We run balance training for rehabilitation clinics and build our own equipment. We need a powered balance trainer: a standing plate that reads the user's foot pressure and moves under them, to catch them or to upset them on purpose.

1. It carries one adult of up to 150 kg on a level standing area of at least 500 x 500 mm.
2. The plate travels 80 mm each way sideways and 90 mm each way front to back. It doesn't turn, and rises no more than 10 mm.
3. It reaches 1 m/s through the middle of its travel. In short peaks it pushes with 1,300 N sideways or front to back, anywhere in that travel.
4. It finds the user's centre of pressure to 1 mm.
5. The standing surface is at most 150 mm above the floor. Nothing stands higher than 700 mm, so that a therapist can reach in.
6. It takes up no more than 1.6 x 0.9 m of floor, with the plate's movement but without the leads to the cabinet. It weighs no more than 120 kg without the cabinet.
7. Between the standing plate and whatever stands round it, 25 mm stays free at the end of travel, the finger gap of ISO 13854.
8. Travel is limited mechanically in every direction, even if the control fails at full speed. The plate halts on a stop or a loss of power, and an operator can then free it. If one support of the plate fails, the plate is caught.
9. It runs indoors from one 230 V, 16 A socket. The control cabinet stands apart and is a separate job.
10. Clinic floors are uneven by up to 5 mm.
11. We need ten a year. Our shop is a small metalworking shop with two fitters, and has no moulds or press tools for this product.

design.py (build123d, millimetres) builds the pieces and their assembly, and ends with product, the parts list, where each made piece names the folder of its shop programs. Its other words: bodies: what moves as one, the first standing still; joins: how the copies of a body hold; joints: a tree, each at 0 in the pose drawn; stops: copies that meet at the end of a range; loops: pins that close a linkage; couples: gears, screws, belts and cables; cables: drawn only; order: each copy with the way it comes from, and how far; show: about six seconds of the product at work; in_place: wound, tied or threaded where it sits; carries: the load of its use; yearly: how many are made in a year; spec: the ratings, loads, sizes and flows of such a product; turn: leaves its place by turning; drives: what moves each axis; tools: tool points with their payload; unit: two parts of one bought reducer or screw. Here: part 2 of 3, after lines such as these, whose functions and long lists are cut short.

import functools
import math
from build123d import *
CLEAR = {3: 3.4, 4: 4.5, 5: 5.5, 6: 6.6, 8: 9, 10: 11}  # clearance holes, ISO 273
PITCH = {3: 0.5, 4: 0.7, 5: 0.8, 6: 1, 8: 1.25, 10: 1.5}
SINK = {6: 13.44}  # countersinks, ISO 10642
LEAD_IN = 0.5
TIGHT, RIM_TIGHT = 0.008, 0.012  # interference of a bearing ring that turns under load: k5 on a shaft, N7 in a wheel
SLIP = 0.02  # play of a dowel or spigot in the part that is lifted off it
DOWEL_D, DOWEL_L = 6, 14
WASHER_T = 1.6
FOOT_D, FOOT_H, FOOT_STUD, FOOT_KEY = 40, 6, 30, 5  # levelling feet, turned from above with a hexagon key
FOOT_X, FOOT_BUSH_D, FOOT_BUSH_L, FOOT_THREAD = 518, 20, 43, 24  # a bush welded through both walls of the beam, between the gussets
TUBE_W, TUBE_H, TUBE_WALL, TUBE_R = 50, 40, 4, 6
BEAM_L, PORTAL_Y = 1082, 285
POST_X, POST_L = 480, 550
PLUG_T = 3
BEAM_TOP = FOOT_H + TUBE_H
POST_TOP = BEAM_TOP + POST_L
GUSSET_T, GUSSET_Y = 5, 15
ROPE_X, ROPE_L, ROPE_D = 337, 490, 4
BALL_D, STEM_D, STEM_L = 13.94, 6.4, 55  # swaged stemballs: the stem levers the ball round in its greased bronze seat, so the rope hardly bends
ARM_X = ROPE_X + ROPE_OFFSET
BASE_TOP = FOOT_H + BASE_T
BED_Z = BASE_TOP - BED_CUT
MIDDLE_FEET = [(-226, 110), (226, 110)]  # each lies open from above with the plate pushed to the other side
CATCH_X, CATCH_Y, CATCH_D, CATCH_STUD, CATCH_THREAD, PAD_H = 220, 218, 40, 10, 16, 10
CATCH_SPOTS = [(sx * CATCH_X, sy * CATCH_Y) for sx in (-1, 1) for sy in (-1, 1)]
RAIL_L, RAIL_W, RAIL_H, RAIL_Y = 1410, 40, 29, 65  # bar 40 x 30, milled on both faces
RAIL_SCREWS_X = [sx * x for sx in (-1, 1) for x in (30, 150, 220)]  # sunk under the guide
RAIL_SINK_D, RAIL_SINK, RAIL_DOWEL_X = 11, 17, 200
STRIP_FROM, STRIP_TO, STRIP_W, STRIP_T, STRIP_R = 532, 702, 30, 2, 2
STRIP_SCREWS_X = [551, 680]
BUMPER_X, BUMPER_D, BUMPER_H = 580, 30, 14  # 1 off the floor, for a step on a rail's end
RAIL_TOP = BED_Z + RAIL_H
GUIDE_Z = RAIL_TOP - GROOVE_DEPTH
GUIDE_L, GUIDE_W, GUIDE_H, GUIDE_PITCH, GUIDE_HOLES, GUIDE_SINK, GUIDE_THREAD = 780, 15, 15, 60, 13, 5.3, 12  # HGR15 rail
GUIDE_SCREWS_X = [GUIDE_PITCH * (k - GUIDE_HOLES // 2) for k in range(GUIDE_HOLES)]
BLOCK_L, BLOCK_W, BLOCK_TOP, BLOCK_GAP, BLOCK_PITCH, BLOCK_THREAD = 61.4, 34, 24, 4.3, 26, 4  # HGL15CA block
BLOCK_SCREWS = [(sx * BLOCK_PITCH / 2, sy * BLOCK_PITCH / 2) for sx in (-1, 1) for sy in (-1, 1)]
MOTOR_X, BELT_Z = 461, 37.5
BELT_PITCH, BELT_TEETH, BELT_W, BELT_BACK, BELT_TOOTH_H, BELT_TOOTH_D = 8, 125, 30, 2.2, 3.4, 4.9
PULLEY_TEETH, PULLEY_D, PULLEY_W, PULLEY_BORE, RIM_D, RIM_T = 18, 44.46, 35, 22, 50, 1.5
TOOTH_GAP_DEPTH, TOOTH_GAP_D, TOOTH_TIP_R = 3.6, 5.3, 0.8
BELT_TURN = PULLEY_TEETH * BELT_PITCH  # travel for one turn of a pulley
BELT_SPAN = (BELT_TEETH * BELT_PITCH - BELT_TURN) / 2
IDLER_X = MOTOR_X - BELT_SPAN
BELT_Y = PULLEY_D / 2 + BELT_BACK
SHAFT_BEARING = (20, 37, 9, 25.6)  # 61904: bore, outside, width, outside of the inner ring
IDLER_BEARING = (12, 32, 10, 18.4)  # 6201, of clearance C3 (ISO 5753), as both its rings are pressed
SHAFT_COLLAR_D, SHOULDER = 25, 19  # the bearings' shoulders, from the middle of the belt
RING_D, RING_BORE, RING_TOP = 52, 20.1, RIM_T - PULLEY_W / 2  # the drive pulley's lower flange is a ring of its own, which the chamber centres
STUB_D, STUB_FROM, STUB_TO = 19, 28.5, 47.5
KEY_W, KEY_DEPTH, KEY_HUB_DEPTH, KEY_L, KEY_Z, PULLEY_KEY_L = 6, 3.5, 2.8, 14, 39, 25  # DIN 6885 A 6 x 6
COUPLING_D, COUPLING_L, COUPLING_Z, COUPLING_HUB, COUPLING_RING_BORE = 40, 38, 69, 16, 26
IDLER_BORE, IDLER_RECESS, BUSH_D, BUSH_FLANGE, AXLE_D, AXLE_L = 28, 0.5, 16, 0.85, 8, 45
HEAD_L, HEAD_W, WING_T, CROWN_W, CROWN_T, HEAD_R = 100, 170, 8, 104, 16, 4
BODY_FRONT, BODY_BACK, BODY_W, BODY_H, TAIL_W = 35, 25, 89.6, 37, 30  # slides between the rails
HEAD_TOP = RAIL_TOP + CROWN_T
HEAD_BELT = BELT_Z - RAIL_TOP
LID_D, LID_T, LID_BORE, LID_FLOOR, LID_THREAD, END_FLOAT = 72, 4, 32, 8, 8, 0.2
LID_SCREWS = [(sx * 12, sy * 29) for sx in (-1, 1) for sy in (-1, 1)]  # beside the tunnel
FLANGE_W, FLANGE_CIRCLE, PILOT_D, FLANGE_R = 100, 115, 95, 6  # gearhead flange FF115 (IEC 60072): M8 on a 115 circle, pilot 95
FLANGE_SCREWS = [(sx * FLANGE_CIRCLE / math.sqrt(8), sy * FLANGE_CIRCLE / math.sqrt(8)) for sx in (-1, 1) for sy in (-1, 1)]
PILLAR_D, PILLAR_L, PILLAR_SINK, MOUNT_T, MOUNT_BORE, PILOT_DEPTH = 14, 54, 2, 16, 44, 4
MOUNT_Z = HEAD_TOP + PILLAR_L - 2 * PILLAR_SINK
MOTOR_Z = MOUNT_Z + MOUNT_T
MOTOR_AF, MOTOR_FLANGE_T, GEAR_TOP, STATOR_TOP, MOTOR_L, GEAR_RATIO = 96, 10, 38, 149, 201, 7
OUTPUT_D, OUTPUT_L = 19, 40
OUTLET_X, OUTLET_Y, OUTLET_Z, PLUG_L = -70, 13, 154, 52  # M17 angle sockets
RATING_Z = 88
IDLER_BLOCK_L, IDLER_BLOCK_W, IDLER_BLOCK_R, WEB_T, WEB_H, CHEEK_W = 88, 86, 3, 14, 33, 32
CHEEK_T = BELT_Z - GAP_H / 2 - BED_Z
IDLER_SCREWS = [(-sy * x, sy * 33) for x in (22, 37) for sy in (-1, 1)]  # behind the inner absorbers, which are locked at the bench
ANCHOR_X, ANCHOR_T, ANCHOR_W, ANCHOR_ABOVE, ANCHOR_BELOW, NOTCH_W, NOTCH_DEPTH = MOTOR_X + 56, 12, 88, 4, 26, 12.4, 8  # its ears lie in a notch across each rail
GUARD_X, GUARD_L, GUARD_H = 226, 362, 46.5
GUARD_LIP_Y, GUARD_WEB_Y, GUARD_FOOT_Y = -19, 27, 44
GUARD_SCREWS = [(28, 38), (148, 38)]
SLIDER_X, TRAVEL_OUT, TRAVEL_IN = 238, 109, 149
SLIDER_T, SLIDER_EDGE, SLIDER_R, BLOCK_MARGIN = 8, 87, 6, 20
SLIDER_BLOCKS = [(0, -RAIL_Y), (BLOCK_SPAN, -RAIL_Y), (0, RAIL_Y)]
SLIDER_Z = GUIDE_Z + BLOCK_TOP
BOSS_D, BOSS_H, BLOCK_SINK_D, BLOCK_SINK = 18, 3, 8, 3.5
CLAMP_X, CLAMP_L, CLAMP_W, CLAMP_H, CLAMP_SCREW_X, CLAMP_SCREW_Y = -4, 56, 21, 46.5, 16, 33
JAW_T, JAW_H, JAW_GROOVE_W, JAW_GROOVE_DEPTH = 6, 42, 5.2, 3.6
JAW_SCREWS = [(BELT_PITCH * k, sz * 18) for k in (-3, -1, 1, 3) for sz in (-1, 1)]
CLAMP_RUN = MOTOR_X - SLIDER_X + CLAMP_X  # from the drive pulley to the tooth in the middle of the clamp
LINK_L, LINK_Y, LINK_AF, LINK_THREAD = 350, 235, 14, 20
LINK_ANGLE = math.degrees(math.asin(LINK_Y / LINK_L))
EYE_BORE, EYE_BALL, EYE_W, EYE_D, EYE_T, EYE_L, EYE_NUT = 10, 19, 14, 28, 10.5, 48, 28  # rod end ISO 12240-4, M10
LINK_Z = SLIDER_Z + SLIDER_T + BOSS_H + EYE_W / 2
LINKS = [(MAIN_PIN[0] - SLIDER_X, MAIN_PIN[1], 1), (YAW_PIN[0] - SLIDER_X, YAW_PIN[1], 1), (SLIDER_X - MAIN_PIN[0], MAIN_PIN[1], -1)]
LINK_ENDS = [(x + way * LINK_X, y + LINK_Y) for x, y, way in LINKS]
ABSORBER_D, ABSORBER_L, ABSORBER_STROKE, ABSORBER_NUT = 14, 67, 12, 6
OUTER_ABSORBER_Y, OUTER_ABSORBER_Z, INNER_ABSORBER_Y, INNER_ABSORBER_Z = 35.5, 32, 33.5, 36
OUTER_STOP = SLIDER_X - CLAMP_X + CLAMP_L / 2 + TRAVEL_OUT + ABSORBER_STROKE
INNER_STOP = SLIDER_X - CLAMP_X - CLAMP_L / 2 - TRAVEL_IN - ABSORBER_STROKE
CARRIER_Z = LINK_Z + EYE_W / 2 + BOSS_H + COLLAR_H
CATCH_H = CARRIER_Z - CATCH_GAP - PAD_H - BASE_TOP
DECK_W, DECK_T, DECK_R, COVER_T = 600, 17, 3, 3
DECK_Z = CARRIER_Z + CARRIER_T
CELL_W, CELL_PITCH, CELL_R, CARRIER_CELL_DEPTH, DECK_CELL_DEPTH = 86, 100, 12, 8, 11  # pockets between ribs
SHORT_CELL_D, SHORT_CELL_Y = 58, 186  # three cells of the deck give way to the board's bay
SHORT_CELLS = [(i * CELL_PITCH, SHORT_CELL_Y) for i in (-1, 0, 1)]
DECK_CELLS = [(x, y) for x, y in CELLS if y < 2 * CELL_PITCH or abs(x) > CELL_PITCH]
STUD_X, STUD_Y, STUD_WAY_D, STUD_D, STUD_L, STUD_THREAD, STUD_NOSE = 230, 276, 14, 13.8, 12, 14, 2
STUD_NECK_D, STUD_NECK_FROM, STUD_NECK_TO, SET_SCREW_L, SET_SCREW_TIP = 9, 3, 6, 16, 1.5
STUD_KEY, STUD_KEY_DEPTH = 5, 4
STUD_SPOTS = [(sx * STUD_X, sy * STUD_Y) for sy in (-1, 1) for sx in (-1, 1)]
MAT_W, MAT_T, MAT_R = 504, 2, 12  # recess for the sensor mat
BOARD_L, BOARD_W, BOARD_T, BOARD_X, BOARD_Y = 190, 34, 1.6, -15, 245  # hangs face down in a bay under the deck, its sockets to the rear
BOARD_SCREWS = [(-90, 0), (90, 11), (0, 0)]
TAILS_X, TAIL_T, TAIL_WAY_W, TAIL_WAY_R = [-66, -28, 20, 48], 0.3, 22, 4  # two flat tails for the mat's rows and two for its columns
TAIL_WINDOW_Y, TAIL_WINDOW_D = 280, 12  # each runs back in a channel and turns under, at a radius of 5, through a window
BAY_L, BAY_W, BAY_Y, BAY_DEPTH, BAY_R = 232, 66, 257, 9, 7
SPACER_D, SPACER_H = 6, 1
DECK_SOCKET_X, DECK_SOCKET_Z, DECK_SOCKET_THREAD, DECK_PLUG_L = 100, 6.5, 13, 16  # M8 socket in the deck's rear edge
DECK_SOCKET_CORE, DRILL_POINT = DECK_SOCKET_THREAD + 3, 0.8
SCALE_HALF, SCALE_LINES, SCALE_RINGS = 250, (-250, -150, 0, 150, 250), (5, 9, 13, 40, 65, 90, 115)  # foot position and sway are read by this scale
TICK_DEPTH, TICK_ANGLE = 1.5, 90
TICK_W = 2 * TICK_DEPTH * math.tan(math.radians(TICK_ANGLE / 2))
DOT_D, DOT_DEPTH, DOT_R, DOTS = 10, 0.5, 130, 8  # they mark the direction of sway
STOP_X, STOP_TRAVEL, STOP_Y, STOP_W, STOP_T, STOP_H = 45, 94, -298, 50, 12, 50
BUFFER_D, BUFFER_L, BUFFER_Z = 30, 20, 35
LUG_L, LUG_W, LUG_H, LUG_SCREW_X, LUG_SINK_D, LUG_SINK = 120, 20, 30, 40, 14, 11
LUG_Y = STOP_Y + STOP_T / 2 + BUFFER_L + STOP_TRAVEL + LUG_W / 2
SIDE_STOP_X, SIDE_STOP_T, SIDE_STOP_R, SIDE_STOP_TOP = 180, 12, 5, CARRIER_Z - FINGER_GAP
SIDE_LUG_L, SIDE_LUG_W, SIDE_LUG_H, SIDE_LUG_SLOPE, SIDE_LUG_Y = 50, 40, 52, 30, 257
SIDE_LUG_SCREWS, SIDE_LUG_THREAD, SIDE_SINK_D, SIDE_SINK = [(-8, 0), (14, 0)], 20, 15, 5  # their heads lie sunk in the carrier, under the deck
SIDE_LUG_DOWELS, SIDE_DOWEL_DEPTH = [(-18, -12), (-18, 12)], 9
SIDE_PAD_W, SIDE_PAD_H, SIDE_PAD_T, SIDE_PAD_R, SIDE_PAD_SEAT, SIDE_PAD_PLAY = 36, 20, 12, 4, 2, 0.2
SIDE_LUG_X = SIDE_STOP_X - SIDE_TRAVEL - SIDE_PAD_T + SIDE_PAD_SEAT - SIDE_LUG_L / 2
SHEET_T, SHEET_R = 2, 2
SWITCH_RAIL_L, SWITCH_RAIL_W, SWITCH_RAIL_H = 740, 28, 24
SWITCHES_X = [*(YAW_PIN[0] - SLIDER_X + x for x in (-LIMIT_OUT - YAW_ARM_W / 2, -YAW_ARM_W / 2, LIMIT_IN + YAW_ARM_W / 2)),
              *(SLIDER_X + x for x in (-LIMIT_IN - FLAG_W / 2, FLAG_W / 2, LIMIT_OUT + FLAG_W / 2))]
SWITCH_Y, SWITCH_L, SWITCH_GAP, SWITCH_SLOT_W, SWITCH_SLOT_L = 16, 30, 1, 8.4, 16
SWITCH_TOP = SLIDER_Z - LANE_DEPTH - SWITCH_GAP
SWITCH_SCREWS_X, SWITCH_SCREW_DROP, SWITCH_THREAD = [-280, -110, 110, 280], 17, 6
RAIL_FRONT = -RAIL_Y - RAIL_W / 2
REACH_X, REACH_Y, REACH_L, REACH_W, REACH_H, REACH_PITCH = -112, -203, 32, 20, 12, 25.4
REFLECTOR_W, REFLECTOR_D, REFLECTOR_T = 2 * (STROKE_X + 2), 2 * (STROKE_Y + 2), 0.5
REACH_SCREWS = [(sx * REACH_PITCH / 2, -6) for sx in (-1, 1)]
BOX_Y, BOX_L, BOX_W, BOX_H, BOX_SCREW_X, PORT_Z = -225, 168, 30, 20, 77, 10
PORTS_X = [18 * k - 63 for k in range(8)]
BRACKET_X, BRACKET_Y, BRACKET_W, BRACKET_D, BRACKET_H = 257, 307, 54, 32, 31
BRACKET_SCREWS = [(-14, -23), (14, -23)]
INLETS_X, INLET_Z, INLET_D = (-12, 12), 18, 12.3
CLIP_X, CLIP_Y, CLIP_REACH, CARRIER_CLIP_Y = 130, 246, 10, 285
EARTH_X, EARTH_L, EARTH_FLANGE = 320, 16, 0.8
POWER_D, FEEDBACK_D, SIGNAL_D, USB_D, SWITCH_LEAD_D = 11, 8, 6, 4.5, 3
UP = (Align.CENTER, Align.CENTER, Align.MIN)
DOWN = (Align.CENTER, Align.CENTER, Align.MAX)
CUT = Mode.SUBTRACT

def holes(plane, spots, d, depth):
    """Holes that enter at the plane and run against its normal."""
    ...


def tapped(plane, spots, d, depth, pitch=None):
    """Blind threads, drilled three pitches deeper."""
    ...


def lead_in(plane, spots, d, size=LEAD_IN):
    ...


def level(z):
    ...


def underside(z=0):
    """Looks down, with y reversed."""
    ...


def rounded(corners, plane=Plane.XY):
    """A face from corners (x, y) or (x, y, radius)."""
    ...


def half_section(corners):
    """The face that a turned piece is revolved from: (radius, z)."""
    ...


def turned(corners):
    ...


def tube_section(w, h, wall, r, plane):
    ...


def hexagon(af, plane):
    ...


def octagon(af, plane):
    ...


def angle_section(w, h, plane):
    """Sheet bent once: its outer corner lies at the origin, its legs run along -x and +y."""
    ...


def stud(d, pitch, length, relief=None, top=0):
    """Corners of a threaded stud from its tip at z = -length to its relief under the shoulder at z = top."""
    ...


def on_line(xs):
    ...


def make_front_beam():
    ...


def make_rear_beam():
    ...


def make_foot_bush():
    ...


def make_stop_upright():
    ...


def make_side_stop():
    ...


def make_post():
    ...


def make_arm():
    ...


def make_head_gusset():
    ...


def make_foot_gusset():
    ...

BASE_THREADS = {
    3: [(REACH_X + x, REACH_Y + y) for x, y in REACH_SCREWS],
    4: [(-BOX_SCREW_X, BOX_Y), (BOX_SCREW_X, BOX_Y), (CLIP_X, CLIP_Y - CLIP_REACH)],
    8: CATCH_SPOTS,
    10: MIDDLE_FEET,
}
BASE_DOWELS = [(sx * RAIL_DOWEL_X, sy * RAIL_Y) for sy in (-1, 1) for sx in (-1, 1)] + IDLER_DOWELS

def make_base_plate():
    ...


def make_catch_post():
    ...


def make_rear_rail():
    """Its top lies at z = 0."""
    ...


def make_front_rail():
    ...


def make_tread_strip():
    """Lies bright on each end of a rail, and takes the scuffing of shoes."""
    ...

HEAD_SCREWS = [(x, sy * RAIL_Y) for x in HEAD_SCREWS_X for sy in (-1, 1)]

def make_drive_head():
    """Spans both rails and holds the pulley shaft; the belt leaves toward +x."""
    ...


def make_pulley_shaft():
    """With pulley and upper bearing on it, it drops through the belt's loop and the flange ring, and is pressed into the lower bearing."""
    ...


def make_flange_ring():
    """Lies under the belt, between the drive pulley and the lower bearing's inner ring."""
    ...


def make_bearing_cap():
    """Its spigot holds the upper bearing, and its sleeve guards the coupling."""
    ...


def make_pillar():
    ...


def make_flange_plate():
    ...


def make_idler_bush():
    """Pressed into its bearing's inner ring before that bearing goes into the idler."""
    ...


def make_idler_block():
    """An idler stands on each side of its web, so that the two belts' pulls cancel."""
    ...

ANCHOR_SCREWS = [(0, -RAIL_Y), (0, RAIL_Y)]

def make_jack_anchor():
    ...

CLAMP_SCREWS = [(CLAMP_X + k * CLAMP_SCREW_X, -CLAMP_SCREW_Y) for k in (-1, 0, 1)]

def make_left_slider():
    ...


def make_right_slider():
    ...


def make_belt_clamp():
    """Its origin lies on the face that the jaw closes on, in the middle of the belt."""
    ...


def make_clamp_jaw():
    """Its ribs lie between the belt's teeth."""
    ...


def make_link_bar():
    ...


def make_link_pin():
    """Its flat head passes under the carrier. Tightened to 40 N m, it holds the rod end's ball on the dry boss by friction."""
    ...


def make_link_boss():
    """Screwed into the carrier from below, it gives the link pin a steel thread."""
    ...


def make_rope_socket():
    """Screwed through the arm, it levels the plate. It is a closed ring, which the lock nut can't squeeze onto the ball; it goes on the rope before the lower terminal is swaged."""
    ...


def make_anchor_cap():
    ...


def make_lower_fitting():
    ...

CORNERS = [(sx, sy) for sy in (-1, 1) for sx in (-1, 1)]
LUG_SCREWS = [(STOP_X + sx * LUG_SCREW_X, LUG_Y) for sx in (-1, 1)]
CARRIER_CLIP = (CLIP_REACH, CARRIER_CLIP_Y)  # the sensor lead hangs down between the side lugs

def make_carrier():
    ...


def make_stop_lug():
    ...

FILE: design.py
def make_side_lug():
    """The pad's seat faces +x, and is open below."""
    half, heel = SIDE_LUG_L / 2, SIDE_LUG_H - SIDE_LUG_L * math.tan(math.radians(SIDE_LUG_SLOPE))
    with BuildPart() as lug:
        extrude(rounded([(-half, 0), (-half, -heel), (half, -SIDE_LUG_H), (half, 0)], Plane.XZ), SIDE_LUG_W / 2, both=True)
        with BuildSketch(Plane.YZ.offset(half)):
            with Locations((0, -SIDE_LUG_H)):
                RectangleRounded(SIDE_PAD_W + 2 * SIDE_PAD_PLAY, 2 * (SIDE_PAD_H + SIDE_PAD_PLAY), SIDE_PAD_R)
        extrude(amount=-SIDE_PAD_SEAT, mode=CUT)
        tapped(level(0), SIDE_LUG_SCREWS, 8, SIDE_LUG_THREAD)
        holes(level(0), SIDE_LUG_DOWELS, DOWEL_D + SLIP, SIDE_DOWEL_DEPTH)
    return lug.part


def make_side_pad():
    with BuildPart() as pad:
        with BuildSketch():
            RectangleRounded(SIDE_PAD_H, SIDE_PAD_W, SIDE_PAD_R)
        extrude(amount=SIDE_PAD_T)
    return pad.part


def make_reflector():
    with BuildPart() as foil:
        with BuildSketch():
            SlotOverall(REFLECTOR_D, REFLECTOR_W, rotation=90)
        extrude(amount=REFLECTOR_T)
    return foil.part


STUD_FLANK = STUD_NECK_TO + (STUD_D - STUD_NECK_D) / 2


def make_deck_stud():
    """The screw's cone bears on the lower flank of its groove."""
    r, neck = STUD_D / 2, STUD_NECK_D / 2
    with BuildPart() as pin:
        revolve(half_section([(0, -STUD_THREAD), *stud(10, PITCH[10], STUD_THREAD), (r, 0), (r, STUD_NECK_FROM), (neck, STUD_NECK_FROM), (neck, STUD_NECK_TO),
                              (r, STUD_FLANK), (r, STUD_L - STUD_NOSE), (r - STUD_NOSE, STUD_L), (0, STUD_L)]), Axis.Z)
        extrude(hexagon(STUD_KEY, level(STUD_L)), -STUD_KEY_DEPTH, mode=CUT)
        holes(level(STUD_L), [(0, 0)], STUD_KEY, STUD_KEY_DEPTH + 1)
    return pin.part


BAY_THREADS = [(BOARD_X + x, BOARD_Y - y) for x, y in BOARD_SCREWS]
TAIL_WINDOWS = [(BOARD_X + x, TAIL_WINDOW_Y) for x in TAILS_X]
TAIL_WAY_L = TAIL_WINDOW_Y + TAIL_WINDOW_D / 2 - MAT_W / 2 + 2 * TAIL_WAY_R
TAIL_WAYS = [(x, y + TAIL_WINDOW_D / 2 - TAIL_WAY_L / 2) for x, y in TAIL_WINDOWS]


def make_deck():
    """With mat, cover and board it lifts off the carrier as one unit."""
    top = level(DECK_T)
    with BuildPart() as deck:
        with BuildSketch():
            RectangleRounded(DECK_W, DECK_W, DECK_R)
        extrude(amount=DECK_T)
        with BuildSketch():
            with Locations(*DECK_CELLS):
                RectangleRounded(CELL_W, CELL_W, CELL_R)
            with Locations(*SHORT_CELLS):
                RectangleRounded(CELL_W, SHORT_CELL_D, CELL_R)
        extrude(amount=DECK_CELL_DEPTH, mode=CUT)
        with BuildSketch():
            with Locations((0, BAY_Y)):
                RectangleRounded(BAY_L, BAY_W, BAY_R)
        extrude(amount=BAY_DEPTH, mode=CUT)
        with BuildSketch(top):
            RectangleRounded(MAT_W, MAT_W, MAT_R)
            with Locations(*TAIL_WAYS):
                RectangleRounded(TAIL_WAY_W, TAIL_WAY_L, TAIL_WAY_R)
        extrude(amount=-MAT_T, mode=CUT)
        with BuildSketch(top):
            with Locations(*TAIL_WINDOWS):
                RectangleRounded(TAIL_WAY_W, TAIL_WINDOW_D, TAIL_WAY_R)
        extrude(amount=BAY_DEPTH - DECK_T, mode=CUT)
        holes(top, BAY_THREADS, 3, DECK_T)
        holes(top, STUD_SPOTS, 10, DECK_T)
        edge = Plane((DECK_SOCKET_X, DECK_W / 2, DECK_SOCKET_Z), (1, 0, 0), (0, 1, 0))
        tapped(edge, [(0, 0)], 8, DECK_SOCKET_THREAD, 1)
        with Locations(edge.offset(-DECK_SOCKET_CORE)):
            Cone(0, 3.5, DRILL_POINT, align=DOWN, mode=CUT)  # the drill's point runs out in the bay's roof
    return deck.part


def make_scanning_board():
    with BuildPart() as board:
        with BuildSketch():
            Rectangle(BOARD_L, BOARD_W)
        extrude(amount=BOARD_T)
        holes(level(BOARD_T), BOARD_SCREWS, 3.2, BOARD_T)
    return board.part


def scale_line():
    with BuildPart() as line:
        extrude(rounded([(0, -TICK_DEPTH), (TICK_W, TICK_DEPTH), (-TICK_W, TICK_DEPTH)], Plane.YZ), SCALE_HALF, both=True)
    return line.part


def make_cover():
    with BuildPart() as cover:
        with BuildSketch():
            RectangleRounded(DECK_W, DECK_W, DECK_R)
        extrude(amount=COVER_T)
        for r in SCALE_RINGS:
            revolve(half_section([(r, COVER_T - TICK_DEPTH), (r + TICK_W, COVER_T + TICK_DEPTH), (r - TICK_W, COVER_T + TICK_DEPTH)]), Axis.Z, mode=CUT)
        with Locations(*[Rot(0, 0, turn) * Pos(0, y, COVER_T) for turn in (0, 90) for y in SCALE_LINES]):
            add(scale_line(), mode=CUT)
        with Locations(*[(sx * SCALE_HALF, sy * SCALE_HALF, COVER_T - TICK_DEPTH) for sx, sy in CORNERS]):
            Cone(0, TICK_W, 2 * TICK_DEPTH, align=UP, mode=CUT)
        with Locations((0, 0, COVER_T)), PolarLocations(DOT_R, DOTS):
            Cylinder(DOT_D / 2, DOT_DEPTH, align=DOWN, mode=CUT)
    return cover.part


# ---------------------------------------------------------------- brackets


def make_switch_rail():
    """Its origin lies at the rail's upper front corner."""
    with BuildPart() as rail:
        extrude(angle_section(SWITCH_RAIL_W, SWITCH_RAIL_H, Plane((0, 0, 0), (0, 1, 0), (-1, 0, 0))), SWITCH_RAIL_L / 2, both=True)
        with BuildSketch():
            with Locations(*[(x, -SWITCH_Y) for x in SWITCHES_X]):
                SlotOverall(SWITCH_SLOT_L, SWITCH_SLOT_W)
        extrude(amount=-SHEET_T, mode=CUT)
        holes(Plane.XZ.offset(SHEET_T), [(x, -SWITCH_SCREW_DROP) for x in SWITCH_SCREWS_X], CLEAR[3], SHEET_T)
    return rail.part


def make_belt_guard():
    t, inner, outer = SHEET_T, SHEET_R, SHEET_R + SHEET_T
    section = [(GUARD_FOOT_Y, 0), (GUARD_FOOT_Y, t), (GUARD_WEB_Y + t, t, inner), (GUARD_WEB_Y + t, GUARD_H, outer),
               (GUARD_LIP_Y, GUARD_H), (GUARD_LIP_Y, GUARD_H - t), (GUARD_WEB_Y, GUARD_H - t, inner), (GUARD_WEB_Y, 0, outer)]
    with BuildPart() as guard:
        extrude(rounded(section, Plane.YZ), GUARD_L / 2, both=True)
        holes(level(t), GUARD_SCREWS, CLEAR[4], t)
    return guard.part


def make_socket_bracket():
    with BuildPart() as bracket:
        extrude(angle_section(BRACKET_D, BRACKET_H, Plane.YZ), BRACKET_W / 2, both=True)
        holes(level(SHEET_T), BRACKET_SCREWS, CLEAR[4], SHEET_T)
        holes(Plane.XZ.offset(SHEET_T), [(x, INLET_Z) for x in INLETS_X], INLET_D, SHEET_T)
    return bracket.part


# ---------------------------------------------------------------- bought parts


def shank(d, length):
    tip = min(0.12 * d, 0.6)
    return [(0, -length), (d / 2 - tip, -length), (d / 2, -length + tip)]


@functools.cache
def cap_screw(d, length):
    head, key = {3: (5.5, 2.5), 4: (7, 3), 5: (8.5, 4), 6: (10, 5), 8: (13, 6)}[d]
    with BuildPart() as screw:
        revolve(half_section([*shank(d, length), (d / 2, 0), (head / 2, 0), (head / 2, 0.9 * d), (0.45 * head, d), (0, d)]), Axis.Z)
        extrude(hexagon(key, level(d)), -0.55 * d, mode=CUT)
    return screw.part


@functools.cache
def button_screw(d, length):
    head, high, key = {3: (5.7, 1.65, 2), 4: (7.6, 2.2, 2.5), 8: (14, 4.4, 5)}[d]
    with BuildPart() as screw:
        revolve(half_section([*shank(d, length), (d / 2, 0), (head / 2, 0), (head / 2, 0.15 * high), (0.42 * head, 0.55 * high), (0.22 * head, high), (0, high)]), Axis.Z)
        extrude(hexagon(key, level(high)), -0.6 * high, mode=CUT)
    return screw.part


@functools.cache
def sunk_screw(d, length):
    with BuildPart() as screw:
        revolve(half_section([*shank(d, length), (d / 2, (d - SINK[d]) / 2), (SINK[d] / 2, 0), (0, 0)]), Axis.Z)
        extrude(hexagon(d - 2, Plane.XY), -0.43 * d, mode=CUT)
    return screw.part


@functools.cache
def nut(d):
    af, high = {6: (10, 5.2), 8: (13, 4), 10: (16, 5), 12: (18, 6), 14: (17, ABSORBER_NUT), 20: (30, 10)}[d]
    edge = 0.062 * af
    with BuildPart() as part:
        extrude(hexagon(af, Plane.XY), high)
        revolve(half_section([(d / 2, 0), (af / 2, 0), (0.58 * af, edge), (0.58 * af, high - edge), (af / 2, high), (d / 2, high)]), Axis.Z, mode=Mode.INTERSECT)
    return part.part


def make_set_screw():
    """The flat of its cone point lies at the origin."""
    with BuildPart() as screw:
        revolve(half_section([(0, 0), (SET_SCREW_TIP / 2, 0), (3, 3 - SET_SCREW_TIP / 2), (3, SET_SCREW_L - 0.6), (2.4, SET_SCREW_L), (0, SET_SCREW_L)]), Axis.Z)
        extrude(hexagon(3, level(SET_SCREW_L)), -3.5, mode=CUT)
    return screw.part


def dowel(d, length):
    with BuildPart() as pin:
        Cylinder(d / 2, length, align=UP)
        chamfer(pin.edges().filter_by(GeomType.CIRCLE), d / 10)
    return pin.part


def ring(bore, outside, high):
    return turned([(bore / 2, 0), (outside / 2, 0), (outside / 2, high), (bore / 2, high)])


def inner_ring(bore, outside, width, middle):
    return ring(bore, middle, width)


def outer_ring(bore, outside, width, middle):
    return ring(middle + 0.1, outside, width)


def rubber_buffer(d, high, thread, length):
    return turned([*shank(thread, length), (thread / 2, 0), (d / 2, 0), (d / 2, high, 1), (0, high)])


def make_shock_absorber():
    r = ABSORBER_D / 2
    return turned([(0, -ABSORBER_L), (r - 1, -ABSORBER_L), (r, 1 - ABSORBER_L), (r, -1), (r - 1, 0), (2.4, 0), (2.4, ABSORBER_STROKE), (0, ABSORBER_STROKE)])


def make_foot():
    with BuildPart() as foot:
        revolve(half_section([(0, -FOOT_H), (FOOT_D / 2, -FOOT_H), (FOOT_D / 2, -2), (FOOT_D / 2 - 4, 0), (5, 0), (5, FOOT_STUD - 1), (4, FOOT_STUD), (0, FOOT_STUD)]), Axis.Z)
        extrude(hexagon(FOOT_KEY, level(FOOT_STUD)), -FOOT_KEY, mode=CUT)
    return foot.part


def make_rail_bumper():
    return turned([(0, -BUMPER_H), (BUMPER_D / 2, -BUMPER_H, 4.5), (BUMPER_D / 2, 0), (0, 0)])


def make_earth_stud():
    return turned([(0, 0), (3.75, 0), (3.75, EARTH_FLANGE), (3, EARTH_FLANGE), (3, EARTH_L - 0.6), (2.4, EARTH_L), (0, EARTH_L)])


def tube_plug(w, h, wall, r):
    with BuildPart() as plug:
        with BuildSketch(Plane.YZ):
            RectangleRounded(w, h, r)
        extrude(amount=PLUG_T)
        chamfer(plug.faces().sort_by(Axis.X)[-1].edges(), 1)
        extrude(tube_section(w - 2 * wall, h - 2 * wall, 1.5, r - wall, Plane.YZ), -11)
    return plug.part


def guide_section(play):
    w, r = GUIDE_W / 2 + play, 2 - play
    side = [(w, 0), (w, 9 - r), (w - r, 9), (w, 9 + r), (w, GUIDE_H + play)]
    return rounded(side + [(-y, z) for y, z in side[::-1]], Plane.YZ)


def make_guide():
    with BuildPart() as guide:
        extrude(guide_section(0), GUIDE_L / 2, both=True)
        holes(level(GUIDE_H), on_line(GUIDE_SCREWS_X), CLEAR[4], GUIDE_H)
        holes(level(GUIDE_H), on_line(GUIDE_SCREWS_X), 7.5, GUIDE_SINK)
    return guide.part


def make_guide_block():
    with BuildPart() as block:
        with Locations((0, 0, BLOCK_GAP)):
            Box(BLOCK_L - 22, BLOCK_W, BLOCK_TOP - BLOCK_GAP, align=UP)
            Box(BLOCK_L, BLOCK_W - 1, BLOCK_TOP - BLOCK_GAP - 0.5, align=UP)  # ball returns and wipers
        extrude(guide_section(0.03), BLOCK_L, both=True, mode=CUT)
        holes(level(BLOCK_TOP), BLOCK_SCREWS, 4, BLOCK_THREAD)
    return block.part


def wheel_angle(run):
    """Where a tooth lies on a pulley, if it is that far past the point at which the clamp's run meets the pulley."""
    return run * 360 / BELT_TURN - 90


def pulley_blank(run):
    """HTD 8M grooves with round tips (ISO 13050) under the upper flange, in mesh with a tooth that far along the belt."""
    half_pitch = 180 / PULLEY_TEETH
    with BuildSketch() as teeth:
        Circle(PULLEY_D / 2)
        with PolarLocations(PULLEY_D / 2 - TOOTH_GAP_DEPTH + TOOTH_GAP_D / 2, PULLEY_TEETH, half_pitch):
            Circle(TOOTH_GAP_D / 2, mode=CUT)
        fillet([v for v in teeth.vertices() if math.hypot(v.X, v.Y) > PULLEY_D / 2 - 0.01 and abs(v.Y) > 0.01], TOOTH_TIP_R)
    with BuildPart() as pulley:
        with BuildSketch(level(RING_TOP)):
            add(teeth.sketch, rotation=wheel_angle(run) - half_pitch)
        extrude(amount=PULLEY_W - 2 * RIM_T)
        with Locations((0, 0, PULLEY_W / 2)):
            Cylinder(RIM_D / 2, RIM_T, align=DOWN)
    return pulley.part


def make_drive_pulley():
    with BuildPart() as pulley:
        add(pulley_blank(CLAMP_RUN))
        Cylinder(PULLEY_BORE / 2, PULLEY_W, mode=CUT)
        Box(PULLEY_BORE / 2 + KEY_HUB_DEPTH, KEY_W, PULLEY_W, align=(Align.MIN, Align.CENTER, Align.CENTER), mode=CUT)
    return pulley.part

def make_idler():
    with BuildPart() as idler:
        add(pulley_blank(CLAMP_RUN - BELT_SPAN))
        with Locations((0, 0, RING_TOP)):
            Cylinder(RIM_D / 2, RIM_T, align=DOWN)
        Cylinder(IDLER_BORE / 2, PULLEY_W, mode=CUT)
        for end in (level(PULLEY_W / 2), underside(-PULLEY_W / 2)):
            holes(end, [(0, 0)], IDLER_BEARING[1] - RIM_TIGHT, IDLER_BEARING[2] + IDLER_RECESS)
            lead_in(end, [(0, 0)], IDLER_BEARING[1])
    return idler.part


def belt_tooth(run):
    """The middle of a tooth, that far from the drive pulley: along the clamp's run, round the idler and back."""
    r, half = PULLEY_D / 2 - BELT_TOOTH_H + BELT_TOOTH_D / 2, BELT_SPAN + BELT_TURN / 2
    if run >= half:
        return Vector(BELT_SPAN, 0) - belt_tooth(run - half)
    return Vector(run, -r) if run < BELT_SPAN else Vector(BELT_SPAN, 0) + Vector(r, 0).rotate(Axis.Z, wheel_angle(run - BELT_SPAN))


def make_belt():
    """Lies round the drive pulley at the origin and the idler along +x."""
    with BuildSketch() as inside:
        with Locations((BELT_SPAN / 2, 0)):
            SlotCenterToCenter(BELT_SPAN, PULLEY_D)
        with Locations(*[belt_tooth(CLAMP_RUN % BELT_PITCH + k * BELT_PITCH) for k in range(BELT_TEETH)]):
            Circle(BELT_TOOTH_D / 2, mode=CUT)
    with BuildPart() as belt:
        with BuildSketch():
            with Locations((BELT_SPAN / 2, 0)):
                SlotCenterToCenter(BELT_SPAN, 2 * BELT_Y)
            add(inside.sketch, mode=CUT)
        extrude(amount=BELT_W / 2, both=True)
    return belt.part


def parallel_key(width, length):
    with BuildPart() as key:
        with BuildSketch(Plane.YZ):
            SlotOverall(length, width, rotation=90)
        extrude(amount=width)
    return key.part


def make_coupling():
    hub, r = COUPLING_HUB, COUPLING_D / 2
    with BuildPart() as coupling:
        revolve(half_section([(STUB_D / 2, 0), (r - 1, 0), (r, 1), (r, hub), (r - 1, hub), (r - 1, COUPLING_L - hub), (r, COUPLING_L - hub),
                              (r, COUPLING_L - 1), (r - 1, COUPLING_L), (OUTPUT_D / 2, COUPLING_L)]), Axis.Z)
        holes(level(COUPLING_L - hub), [(0, 0)], COUPLING_RING_BORE, COUPLING_L - 2 * hub)
        Box(OUTPUT_D / 2 + KEY_HUB_DEPTH, KEY_W, COUPLING_L, align=(Align.MIN, Align.CENTER, Align.MIN), mode=CUT)
        holes(Plane.XZ.offset(r), [(-14, hub / 2), (-14, COUPLING_L - hub / 2)], 7.5, 14)  # its clamp screws
    return coupling.part


def make_gearhead():
    with BuildPart() as case:
        with BuildSketch():
            RectangleRounded(FLANGE_W, FLANGE_W, FLANGE_R)
        extrude(amount=MOTOR_FLANGE_T)
        extrude(octagon(MOTOR_AF, Plane.XY), GEAR_TOP)
        chamfer(case.faces().sort_by(Axis.Z)[-1].edges(), LEAD_IN)
        Cylinder(PILOT_D / 2 - 0.01, 3, align=DOWN)
        holes(level(MOTOR_FLANGE_T), FLANGE_SCREWS, CLEAR[8], MOTOR_FLANGE_T)
        holes(level(GEAR_TOP), [(0, 0)], 70, GEAR_TOP - 12)
        holes(level(GEAR_TOP), [(0, 0)], 25.06, GEAR_TOP + 3)
    return case.part


def make_gearhead_output():
    """The planet carrier with its keyed shaft."""
    with BuildPart() as output:
        revolve(half_section([(0, -OUTPUT_L), (OUTPUT_D / 2 - LEAD_IN, -OUTPUT_L), (OUTPUT_D / 2, -OUTPUT_L + LEAD_IN), (OUTPUT_D / 2, -4), (12.5, -4), (12.5, 12.1),
                              (34, 12.1), (34, GEAR_TOP - 0.1), (7.5, GEAR_TOP - 0.1), (7.5, 18), (0, 18)]), Axis.Z)
        with Locations((OUTPUT_D / 2 - KEY_DEPTH, 0, -OUTPUT_L / 2 - 2)):
            add(parallel_key(KEY_W, OUTPUT_L - 8))
    return output.part


def make_motor_stator():
    with BuildPart() as stator:
        extrude(octagon(MOTOR_AF, level(GEAR_TOP)), STATOR_TOP - GEAR_TOP)
        chamfer(stator.edges().filter_by(Plane.XY), LEAD_IN)
        holes(level(STATOR_TOP), [(0, 0)], 15.06, STATOR_TOP)
        holes(level(STATOR_TOP - 14), [(0, 0)], 43, STATOR_TOP - GEAR_TOP - 28)
    return stator.part


def make_motor_rotor():
    """Sun pinion, magnets, brake disc and encoder stub on one shaft."""
    low, high = GEAR_TOP + 14.1, STATOR_TOP - 14.1
    return turned([(0, 19), (7, 19), (7, GEAR_TOP), (7.5, GEAR_TOP), (7.5, low), (21, low), (21, high), (7.5, high), (7.5, STATOR_TOP + 3), (28, STATOR_TOP + 3),
                   (28, STATOR_TOP + 6), (4, STATOR_TOP + 6), (4, STATOR_TOP + 40), (0, STATOR_TOP + 40)])


def make_motor_brake():
    return turned([(29, 0), (36, 0), (36, 26), (5, 26), (5, 6.3), (29, 6.3)])


def make_motor_encoder():
    return turned([(4.5, 0), (25, 0), (25, 18), (0, 18), (0, 15), (4.5, 15)])


def make_motor_cover():
    """With the angle sockets for power and feedback on its -x side."""
    with BuildPart() as cover:
        extrude(octagon(MOTOR_AF, level(STATOR_TOP)), MOTOR_L - STATOR_TOP)
        chamfer(cover.faces().sort_by(Axis.Z)[-1].edges(), 2)
        for y in (-OUTLET_Y, OUTLET_Y):
            with Locations((-MOTOR_AF / 2, y, OUTLET_Z + 18)):
                Box(6, 24, 24)
                Cylinder(9, -OUTLET_X - MOTOR_AF / 2, rotation=(0, -90, 0), align=UP)
            with Locations((OUTLET_X, y, OUTLET_Z)):
                add(turned([(0, -8), (8.5, -8), (8.5, 0), (10.5, 0), (10.5, 29, 6), (0, 29)]))
        extrude(octagon(MOTOR_AF - 8, level(STATOR_TOP)), MOTOR_L - STATOR_TOP - 4, mode=CUT)
    return cover.part


def make_rating_plate():
    with BuildPart() as plate:
        with BuildSketch(Plane.XZ):
            RectangleRounded(26, 90, 2)
        extrude(amount=0.5)
    return plate.part


def make_motor_plug():
    """Keyed M17 plug; its mouth lies at the origin."""
    return turned([(0, -PLUG_L), (7, -PLUG_L), (9.5, -PLUG_L + 8), (9.5, -18), (11, -18), (11, 0), (8.5, 0), (8.5, -9), (0, -9)])


def make_rod_end():
    with BuildPart() as eye:
        Cylinder(EYE_D / 2, EYE_T)
        add(turned([(0, 0), (5, 0), (5, EYE_L - 1), (4, EYE_L), (0, EYE_L)]), rotation=(0, 90, 0))
        Sphere(EYE_BALL / 2 + 0.02, mode=CUT)
    return eye.part


def make_rod_end_ball():
    with BuildPart() as ball:
        Sphere(EYE_BALL / 2)
        Box(EYE_BALL + 1, EYE_BALL + 1, EYE_W, mode=Mode.INTERSECT)
        Cylinder(EYE_BORE / 2, EYE_W, mode=CUT)
    return ball.part


def make_rope():
    with BuildPart() as rope:
        Cylinder(ROPE_D / 2, ROPE_L, align=UP)
        with Locations((0, 0, 0), (0, 0, ROPE_L)):
            Sphere(BALL_D / 2)
        with Locations((0, 0, 0), (0, 0, ROPE_L - STEM_L)):
            Cylinder(STEM_D / 2, STEM_L, align=UP)
    return rope.part


def make_sensor_mat():
    with BuildPart() as mat:
        with BuildSketch():
            RectangleRounded(MAT_W - 0.6, MAT_W - 0.6, MAT_R)
        extrude(amount=MAT_T)
    return mat.part


def make_switch():
    """Its sensing face lies at the origin."""
    return turned([(0, -SWITCH_L), (3, -SWITCH_L), (4, -SWITCH_L + 1), (4, -0.5), (3.5, 0), (0, 0)])


def make_reach_switch():
    """Its lens looks up from the middle."""
    with BuildPart() as switch:
        with BuildSketch():
            RectangleRounded(REACH_L, REACH_W, 2)
        extrude(amount=REACH_H)
        Cylinder(4, REACH_H + 1, align=UP)
        holes(level(REACH_H), REACH_SCREWS, 3.2, REACH_H)
    return switch.part


def make_distributor():
    with BuildPart() as box:
        with BuildSketch():
            RectangleRounded(BOX_L, BOX_W, 4)
        extrude(amount=BOX_H)
        holes(Plane((0, BOX_W / 2, PORT_Z), (1, 0, 0), (0, 1, 0)), on_line(PORTS_X), 8, 7)
        holes(level(BOX_H), on_line([-BOX_SCREW_X, BOX_SCREW_X]), CLEAR[4], BOX_H)
        holes(level(BOX_H), on_line([-BOX_SCREW_X, BOX_SCREW_X]), 8, BOX_H - 8)
    return box.part


def make_switch_plug():
    return turned([(0, -6), (4, -6), (4, 0), (5, 0), (5, 8), (4.5, 8), (4.5, 18), (2.5, 24), (0, 24)])


def make_panel_socket():
    """Its flange bears at z = 0, and the lead enters from below."""
    return turned([(0, -14), (6, -14), (6, 0), (9, 0), (9, 3), (6, 3), (6, 14), (4.2, 14), (4.2, 5), (0, 5)])


def make_deck_socket():
    """Its flange bears at z = 0."""
    with BuildPart() as socket:
        revolve(half_section([(0, -8), (4, -8), (4, 10), (0, 10)]), Axis.Z)
        extrude(hexagon(10, Plane.XY), 3)
    return socket.part


def make_deck_plug():
    """Angled; its mouth lies at the origin, and the lead leaves along +y."""
    with BuildPart() as plug:
        revolve(half_section([(4, 0), (5, 0), (5, 9), (4.5, 9), (4.5, DECK_PLUG_L + 4.5, 2), (0, DECK_PLUG_L + 4.5), (0, 7), (4, 7)]), Axis.Z)
        with Locations((0, 0, DECK_PLUG_L)):
            Cone(4.4, 3, DECK_PLUG_L, rotation=(-90, 0, 0), align=UP)
    return plug.part


def make_cable_clip():
    """Its screw lies at the origin, and the lead runs along x."""
    with BuildPart() as clip:
        with BuildSketch(Plane.YZ):
            with Locations((CLIP_REACH, USB_D / 2 + 1.5)):
                Circle(USB_D / 2 + 1.5)
            with Locations((-5, 0)):
                Rectangle(CLIP_REACH + 5, 2, align=(Align.MIN, Align.MIN))
            with Locations((CLIP_REACH, USB_D / 2 + 1.5)):
                Circle(USB_D / 2 + 0.1, mode=CUT)
        extrude(amount=5, both=True)
        holes(level(2), [(0, 0)], CLEAR[4], 2)
    return clip.part


def make_cable_tie():
    """Round the rear beam and the left motor's two cables behind it."""
    def loop(out):
        w, h = TUBE_W / 2 + out, TUBE_H / 2 + out
        return rounded([(-w, -h, TUBE_R + out), (w + POWER_D + 1, -h, TUBE_R + out), (w + POWER_D + 1, 2, TUBE_R + out), (w + 2, h, TUBE_R + out), (-w, h, TUBE_R + out)], Plane.YZ)

    with BuildPart() as tie:
        extrude(loop(1.2), 2.4, both=True)
        with Locations((0, 10, TUBE_H / 2)):
            Box(7, 7, 5, align=UP)
        extrude(loop(0), 4, both=True, mode=CUT)
    return tie.part


# ---------------------------------------------------------------- places

FLIP = Rot(180, 0, 0)
TOWARD_X, TOWARD_Y = Rot(0, 90, 0), Rot(-90, 0, 0)  # turn +z to +x and to +y
TOWARD_FRONT = Rot(90, 0, 0)
UNITS = [Rot(0, 0, 0), Rot(0, 0, 180)]  # the right drive is the left one turned half round
HEADS = [unit * Pos(-MOTOR_X, 0, 0) for unit in UNITS]
SLIDERS = [unit * Pos(-SLIDER_X, 0, 0) for unit in UNITS]
GUARDS = [unit * Pos(-GUARD_X, 0, BED_Z) for unit in UNITS]
IDLERS = [unit * Pos(-IDLER_X, 0, 0) for unit in UNITS]
ANCHORS = [unit * Pos(-ANCHOR_X - ANCHOR_T / 2, 0, RAIL_TOP) for unit in UNITS]
CLAMPS = [at * Pos(CLAMP_X, -PULLEY_D / 2, BELT_Z) for at in SLIDERS]
OUTPUTS = [at * Pos(0, 0, MOTOR_Z) for at in HEADS]
MOTORS = [Pos(-MOTOR_X, 0, MOTOR_Z), Pos(MOTOR_X, 0, MOTOR_Z) * Rot(0, 0, -90)]  # sockets outward on the left, to the rear on the right
PORTALS = [Pos(0, sy * PORTAL_Y, 0) * Rot(0, 0, 0 if sx > 0 else 180) for sx, sy in CORNERS]  # +x points outward
LINK_PLACES = [Pos(x, y, LINK_Z) * Rot(0, 0, 90 - way * (90 - LINK_ANGLE)) for x, y, way in LINKS]
EYES = [link * end for link in LINK_PLACES for end in (Pos(0, 0, 0), Pos(LINK_L, 0, 0) * Rot(0, 0, 180))]
SHAFT_BEARINGS = [at * Pos(0, 0, BELT_Z + z) for at in HEADS for z in (-SHOULDER - SHAFT_BEARING[2], SHOULDER)]
BLOCKS = [at * Pos(x, y, GUIDE_Z) for at in SLIDERS for x, y in SLIDER_BLOCKS]
OUTER_LANE, INNER_LANE = Pos(0, -OUTER_ABSORBER_Y, OUTER_ABSORBER_Z), Pos(0, -INNER_ABSORBER_Y, INNER_ABSORBER_Z)
ABSORBERS = [unit * at for unit in UNITS for at in (OUTER_LANE * Pos(-OUTER_STOP, 0, 0) * TOWARD_X, INNER_LANE * Pos(-INNER_STOP, 0, 0) * Rot(0, -90, 0))]
ABSORBER_NUTS = [unit * at * TOWARD_X for unit in UNITS for at in (OUTER_LANE * Pos(BODY_FRONT - MOTOR_X, 0, 0), INNER_LANE * Pos(WEB_T / 2, 0, 0))]
RAIL_ENDS = [Pos(0, sy * RAIL_Y, 0) * unit for sy in (-1, 1) for unit in UNITS[::-1]]  # +x points outward
IDLER_ENDS = [at * Pos(0, 0, BELT_Z) * turn * Pos(0, 0, PULLEY_W / 2 - IDLER_RECESS) for at in IDLERS for turn in (FLIP, Rot(0, 0, 0))]
IDLER_BEARINGS = [at * Pos(0, 0, -IDLER_BEARING[2]) for at in IDLER_ENDS]
SWITCH_PLACES = [Pos(x, RAIL_FRONT - SWITCH_Y, 0) for x in SWITCHES_X]
INLETS = [Pos(BRACKET_X + x, BRACKET_Y, BEAM_TOP + INLET_Z) * TOWARD_Y for x in INLETS_X]
SET_SCREWS = [Pos(x, y, DECK_Z - STUD_NECK_TO) * (TOWARD_Y if y > 0 else TOWARD_FRONT) * Pos(0, 0, (STUD_NECK_D + SET_SCREW_TIP) / 2) for x, y in STUD_SPOTS]
DECK_SOCKET = Pos(DECK_SOCKET_X, DECK_W / 2, DECK_Z + DECK_SOCKET_Z) * TOWARD_Y
SIDE_LUGS = [Pos(0, SIDE_LUG_Y, CARRIER_Z) * unit * Pos(SIDE_LUG_X, 0, 0) for unit in UNITS[::-1]]  # +x points outward
CLIPS = [Pos(CLIP_X, CLIP_Y - CLIP_REACH, BASE_TOP), Pos(*CARRIER_CLIP, CARRIER_Z) * Rot(0, 0, -90) * FLIP]

if __name__ == "__main__":
    post, arm, head_gusset, foot_gusset = make_post(), make_arm(), make_head_gusset(), make_foot_gusset()
    foot, foot_bush, catch_post, catch_pad = make_foot(), make_foot_bush(), make_catch_post(), rubber_buffer(CATCH_D, PAD_H, 8, 13)
    beam_plug, bumper, washer = tube_plug(TUBE_W, TUBE_H, TUBE_WALL, TUBE_R), make_rail_bumper(), ring(6.4, 12, WASHER_T)
    strip, guide, block, pin = make_tread_strip(), make_guide(), make_guide_block(), dowel(DOWEL_D, DOWEL_L)
    head, shaft, pulley, bearing_cap, coupling = make_drive_head(), make_pulley_shaft(), make_drive_pulley(), make_bearing_cap(), make_coupling()
    key, pulley_key, flange_ring = parallel_key(KEY_W, KEY_L), parallel_key(KEY_W, PULLEY_KEY_L), make_flange_ring()
    shaft_inner, shaft_outer, idler_inner, idler_outer = inner_ring(*SHAFT_BEARING), outer_ring(*SHAFT_BEARING), inner_ring(*IDLER_BEARING), outer_ring(*IDLER_BEARING)
    pillar, flange_plate, rating_plate, motor_plug = make_pillar(), make_flange_plate(), make_rating_plate(), make_motor_plug()
    gearhead, output, stator, rotor = make_gearhead(), make_gearhead_output(), make_motor_stator(), make_motor_rotor()
    brake, encoder, motor_cover = make_motor_brake(), make_motor_encoder(), make_motor_cover()
    belt, clamp, jaw, idler, bush, axle = make_belt(), make_belt_clamp(), make_clamp_jaw(), make_idler(), make_idler_bush(), dowel(AXLE_D, AXLE_L)
    guard, anchor, absorber = make_belt_guard(), make_jack_anchor(), make_shock_absorber()
    link_bar, rod_end, rod_end_ball, link_pin, link_boss = make_link_bar(), make_rod_end(), make_rod_end_ball(), make_link_pin(), make_link_boss()
    rope, rope_socket, anchor_cap, fitting = make_rope(), make_rope_socket(), make_anchor_cap(), make_lower_fitting()
    side_stop, side_lug, side_pad = make_side_stop(), make_side_lug(), make_side_pad()
    deck_stud, set_screw, clip = make_deck_stud(), make_set_screw(), make_cable_clip()
    switch, switch_plug, panel_socket, tie, spacer = make_switch(), make_switch_plug(), make_panel_socket(), make_cable_tie(), ring(3.2, SPACER_D, SPACER_H)

    assembly = Compound(children=[
        Pos(0, 0, FOOT_H) * make_base_plate(),  # Base plate-1
        Pos(0, -PORTAL_Y, FOOT_H + TUBE_H / 2) * make_front_beam(),  # Front beam-1
        Pos(0, PORTAL_Y, FOOT_H + TUBE_H / 2) * make_rear_beam(),  # Rear beam-1
        *[at * Pos(POST_X, 0, BEAM_TOP) * post for at in PORTALS],  # Post
        *[at * Pos(ARM_X, 0, POST_TOP) * arm for at in PORTALS],  # Arm
        *[at * Pos(POST_X - TUBE_H / 2, sy * GUSSET_Y - GUSSET_T / 2, POST_TOP) * Rot(90, 180, 0) * head_gusset for at in PORTALS for sy in (-1, 1)],  # Head gusset
        *[at * Pos(POST_X + TUBE_H / 2, sy * GUSSET_Y + GUSSET_T / 2, BEAM_TOP) * TOWARD_FRONT * foot_gusset for at in PORTALS for sy in (-1, 1)],  # Foot gusset
        *[at * Pos(FOOT_X, 0, FOOT_H) * foot_bush for at in PORTALS],  # Foot bush
        *[at * Pos(BEAM_L / 2, 0, FOOT_H + TUBE_H / 2) * beam_plug for at in PORTALS],  # Beam plug
        *[at * Pos(FOOT_X, 0, FOOT_H) * foot for at in PORTALS],  # Foot
        *[Pos(x, y, FOOT_H) * foot for x, y in MIDDLE_FEET],  # Foot
        *[Pos(x, y, BASE_TOP) * catch_post for x, y in CATCH_SPOTS],  # Catch post
        *[Pos(x, y, BASE_TOP + CATCH_H) * catch_pad for x, y in CATCH_SPOTS],  # Catch pad
        Pos(STOP_X, STOP_Y, BEAM_TOP) * make_stop_upright(),  # Stop upright-1
        Pos(STOP_X, STOP_Y + STOP_T / 2, BEAM_TOP + BUFFER_Z) * TOWARD_Y * rubber_buffer(BUFFER_D, BUFFER_L, 8, 10),  # Front buffer-1
        *[Pos(sx * (SIDE_STOP_X + SIDE_STOP_T / 2), 0, 0) * side_stop for sx in (-1, 1)],  # Side stop
        Pos(0, -RAIL_Y, RAIL_TOP) * make_front_rail(),  # Front rail-1
        Pos(0, RAIL_Y, RAIL_TOP) * make_rear_rail(),  # Rear rail-1
        *[Pos(x, y, FOOT_H) * pin for x, y in BASE_DOWELS],  # Dowel
        *[Pos(x, sy * RAIL_Y, RAIL_TOP - RAIL_SINK) * cap_screw(6, 20) for sy in (-1, 1) for x in RAIL_SCREWS_X],  # Rail screw
        *[at * Pos(BUMPER_X, 0, BED_Z) * bumper for at in RAIL_ENDS],  # Rail bumper
        *[at * Pos(0, 0, RAIL_TOP) * strip for at in RAIL_ENDS],  # Tread strip
        *[at * Pos(x, 0, RAIL_TOP + STRIP_T) * button_screw(4, 10) for at in RAIL_ENDS for x in STRIP_SCREWS_X],  # Strip screw
        *[Pos(0, sy * RAIL_Y, GUIDE_Z) * guide for sy in (-1, 1)],  # Guide
        *[Pos(x, sy * RAIL_Y, GUIDE_Z + GUIDE_H - GUIDE_SINK) * cap_screw(4, 20) for sy in (-1, 1) for x in GUIDE_SCREWS_X],  # Guide screw
        *[at * block for at in BLOCKS],  # Guide block
        SLIDERS[0] * Pos(0, 0, SLIDER_Z) * make_left_slider(),  # Left slider-1
        SLIDERS[1] * Pos(0, 0, SLIDER_Z) * make_right_slider(),  # Right slider-1
        *[at * Pos(x, y, BLOCK_TOP + SLIDER_T - BLOCK_SINK) * cap_screw(4, 8) for at in BLOCKS for x, y in BLOCK_SCREWS],  # Block screw
        *[at * clamp for at in CLAMPS],  # Belt clamp
        *[at * Pos(x, y, SLIDER_Z + SLIDER_T) * sunk_screw(6, 25) for at in SLIDERS for x, y in CLAMP_SCREWS],  # Clamp screw
        *[at * TOWARD_FRONT * jaw for at in CLAMPS],  # Clamp jaw
        *[at * Pos(x, JAW_T, z) * TOWARD_Y * button_screw(3, 12) for at in CLAMPS for x, z in JAW_SCREWS],  # Jaw screw
        *[at * Pos(0, 0, BELT_Z) * belt for at in HEADS],  # Belt
        *[at * guard for at in GUARDS],  # Belt guard
        *[at * Pos(x, y, SHEET_T) * button_screw(4, 8) for at in GUARDS for x, y in GUARD_SCREWS],  # Guard screw
        *[at * Pos(0, 0, RAIL_TOP) * head for at in HEADS],  # Drive head
        *[at * Pos(x, y, RAIL_TOP + WING_T) * washer for at in HEADS for x, y in HEAD_SCREWS],  # Washer
        *[at * Pos(x, y, RAIL_TOP + WING_T + WASHER_T) * cap_screw(6, 25) for at in HEADS for x, y in HEAD_SCREWS],  # Head screw
        *[at * anchor for at in ANCHORS],  # Jack anchor
        *[at * Pos(x, y, ANCHOR_ABOVE) * cap_screw(5, 20) for at in ANCHORS for x, y in ANCHOR_SCREWS],  # Anchor screw
        *[at * Pos(-ANCHOR_T / 2, 0, HEAD_BELT) * Rot(0, -90, 0) * cap_screw(6, 30) for at in ANCHORS],  # Jack screw
        *[at * shaft_inner for at in SHAFT_BEARINGS],  # Shaft bearing inner
        *[at * shaft_outer for at in SHAFT_BEARINGS],  # Shaft bearing outer
        *[at * Pos(0, 0, BELT_Z) * shaft for at in HEADS],  # Pulley shaft
        *[at * Pos(0, 0, BELT_Z) * pulley for at in HEADS],  # Drive pulley
        *[at * Pos(0, 0, BELT_Z) * flange_ring for at in HEADS],  # Flange ring
        *[at * Pos(PULLEY_BORE / 2 - KEY_DEPTH, 0, BELT_Z) * pulley_key for at in HEADS],  # Pulley key
        *[at * Pos(STUB_D / 2 - KEY_DEPTH, 0, BELT_Z + KEY_Z) * key for at in HEADS],  # Key
        *[at * Pos(0, 0, HEAD_TOP) * bearing_cap for at in HEADS],  # Bearing cap
        *[at * Pos(x, y, HEAD_TOP + LID_T) * cap_screw(4, 10) for at in HEADS for x, y in LID_SCREWS],  # Bearing cap screw
        *[at * Pos(0, 0, COUPLING_Z) * coupling for at in HEADS],  # Coupling
        *[at * Pos(x, y, HEAD_TOP - PILLAR_SINK) * pillar for at in HEADS for x, y in FLANGE_SCREWS],  # Pillar
        *[at * Pos(0, 0, MOUNT_Z) * flange_plate for at in HEADS],  # Flange plate
        *[at * gearhead for at in MOTORS],  # Gearhead
        *[at * output for at in OUTPUTS],  # Gearhead output
        *[at * stator for at in MOTORS],  # Motor stator
        *[at * rotor for at in MOTORS],  # Motor rotor
        *[at * Pos(0, 0, STATOR_TOP) * brake for at in MOTORS],  # Motor brake
        *[at * Pos(0, 0, STATOR_TOP + 26) * encoder for at in MOTORS],  # Motor encoder
        *[at * motor_cover for at in MOTORS],  # Motor cover
        *[at * Pos(0, -MOTOR_AF / 2, RATING_Z) * rating_plate for at in MOTORS],  # Rating plate
        *[at * Pos(x, y, MOTOR_FLANGE_T) * cap_screw(8, 90) for at in OUTPUTS for x, y in FLANGE_SCREWS],  # Motor screw
        *[at * Pos(OUTLET_X, -OUTLET_Y, OUTLET_Z) * motor_plug for at in MOTORS],  # Motor plug
        *[at * Pos(OUTLET_X, OUTLET_Y, OUTLET_Z) * motor_plug for at in MOTORS],  # Encoder plug
        Pos(0, 0, BED_Z) * make_idler_block(),  # Idler block-1
        *[Pos(x, y, BED_Z + CHEEK_T) * cap_screw(6, 12) for x, y in IDLER_SCREWS],  # Idler block screw
        *[at * Pos(0, 0, BELT_Z) * idler for at in IDLERS],  # Idler
        *[at * idler_inner for at in IDLER_BEARINGS],  # Idler bearing inner
        *[at * idler_outer for at in IDLER_BEARINGS],  # Idler bearing outer
        *[at * bush for at in IDLER_ENDS],  # Idler bush
        *[at * Pos(0, 0, BED_Z) * axle for at in IDLERS],  # Idler axle
        *[at * absorber for at in ABSORBERS],  # Shock absorber
        *[at * nut(ABSORBER_D) for at in ABSORBER_NUTS],  # Absorber nut
        Pos(0, RAIL_FRONT, RAIL_TOP) * make_switch_rail(),  # Switch rail-1

        *[Pos(x, RAIL_FRONT - SHEET_T, RAIL_TOP - SWITCH_SCREW_DROP) * TOWARD_FRONT * button_screw(3, 6) for x in SWITCH_SCREWS_X],  # Switch rail screw
        *[at * Pos(0, 0, SWITCH_TOP) * switch for at in SWITCH_PLACES],  # Proximity switch
        *[at * Pos(0, 0, z) * nut(8) for z in (RAIL_TOP, RAIL_TOP - SHEET_T - 4) for at in SWITCH_PLACES],  # Switch nut
        Pos(REACH_X, REACH_Y, BASE_TOP) * make_reach_switch(),  # Reach switch-1
        *[Pos(x, y, BASE_TOP + REACH_H) * cap_screw(3, 20) for x, y in BASE_THREADS[3]],  # Reach switch screw
        Pos(0, BOX_Y, BASE_TOP) * make_distributor(),  # Distributor-1
        *[Pos(sx * BOX_SCREW_X, BOX_Y, BASE_TOP + 8) * cap_screw(4, 16) for sx in (-1, 1)],  # Distributor screw
        *[Pos(x, BOX_Y + BOX_W / 2, BASE_TOP + PORT_Z) * TOWARD_Y * switch_plug for x in PORTS_X[:7]],  # Switch plug
        Pos(BRACKET_X, BRACKET_Y, BEAM_TOP) * make_socket_bracket(),  # Socket bracket-1
        *[Pos(BRACKET_X + x, BRACKET_Y + y, BEAM_TOP + SHEET_T) * button_screw(4, 8) for x, y in BRACKET_SCREWS],  # Bracket screw
        INLETS[0] * panel_socket,  # USB socket-1
        INLETS[1] * panel_socket,  # Panel socket-1
        *[at * Pos(0, 0, -SHEET_T - 6) * nut(12) for at in INLETS],  # Socket nut
        Pos(EARTH_X, PORTAL_Y, BEAM_TOP) * make_earth_stud(),  # Earth stud-1
        Pos(EARTH_X, PORTAL_Y, BEAM_TOP + EARTH_FLANGE) * washer,  # Washer-13
        Pos(EARTH_X, PORTAL_Y, BEAM_TOP + EARTH_FLANGE + WASHER_T) * nut(6),  # Earth nut-1
        *[at * clip for at in CLIPS],  # Cable clip
        *[at * Pos(0, 0, 2) * button_screw(4, 8) for at in CLIPS],  # Clip screw
        *[at * Pos(LINK_L / 2, 0, 0) * link_bar for at in LINK_PLACES],  # Link bar
        *[at * rod_end for at in EYES],  # Rod end
        *[at * rod_end_ball for at in EYES],  # Rod end ball
        *[at * Pos(EYE_NUT, 0, 0) * Rot(90, 0, 0) * TOWARD_X * nut(10) for at in EYES],  # Link nut
        *[at * (FLIP if k % 2 else Rot(0, 0, 0)) * Pos(0, 0, EYE_W / 2) * link_pin for k, at in enumerate(EYES)],  # Link pin
        *[Pos(x, y, CARRIER_Z) * FLIP * link_boss for x, y in LINK_ENDS],  # Link boss
        Pos(0, 0, CARRIER_Z) * make_carrier(),  # Carrier-1
        Pos(STOP_X, LUG_Y, CARRIER_Z) * make_stop_lug(),  # Stop lug-1
        *[Pos(x, y, CARRIER_Z - LUG_H + LUG_SINK) * FLIP * cap_screw(8, 30) for x, y in LUG_SCREWS],  # Lug screw
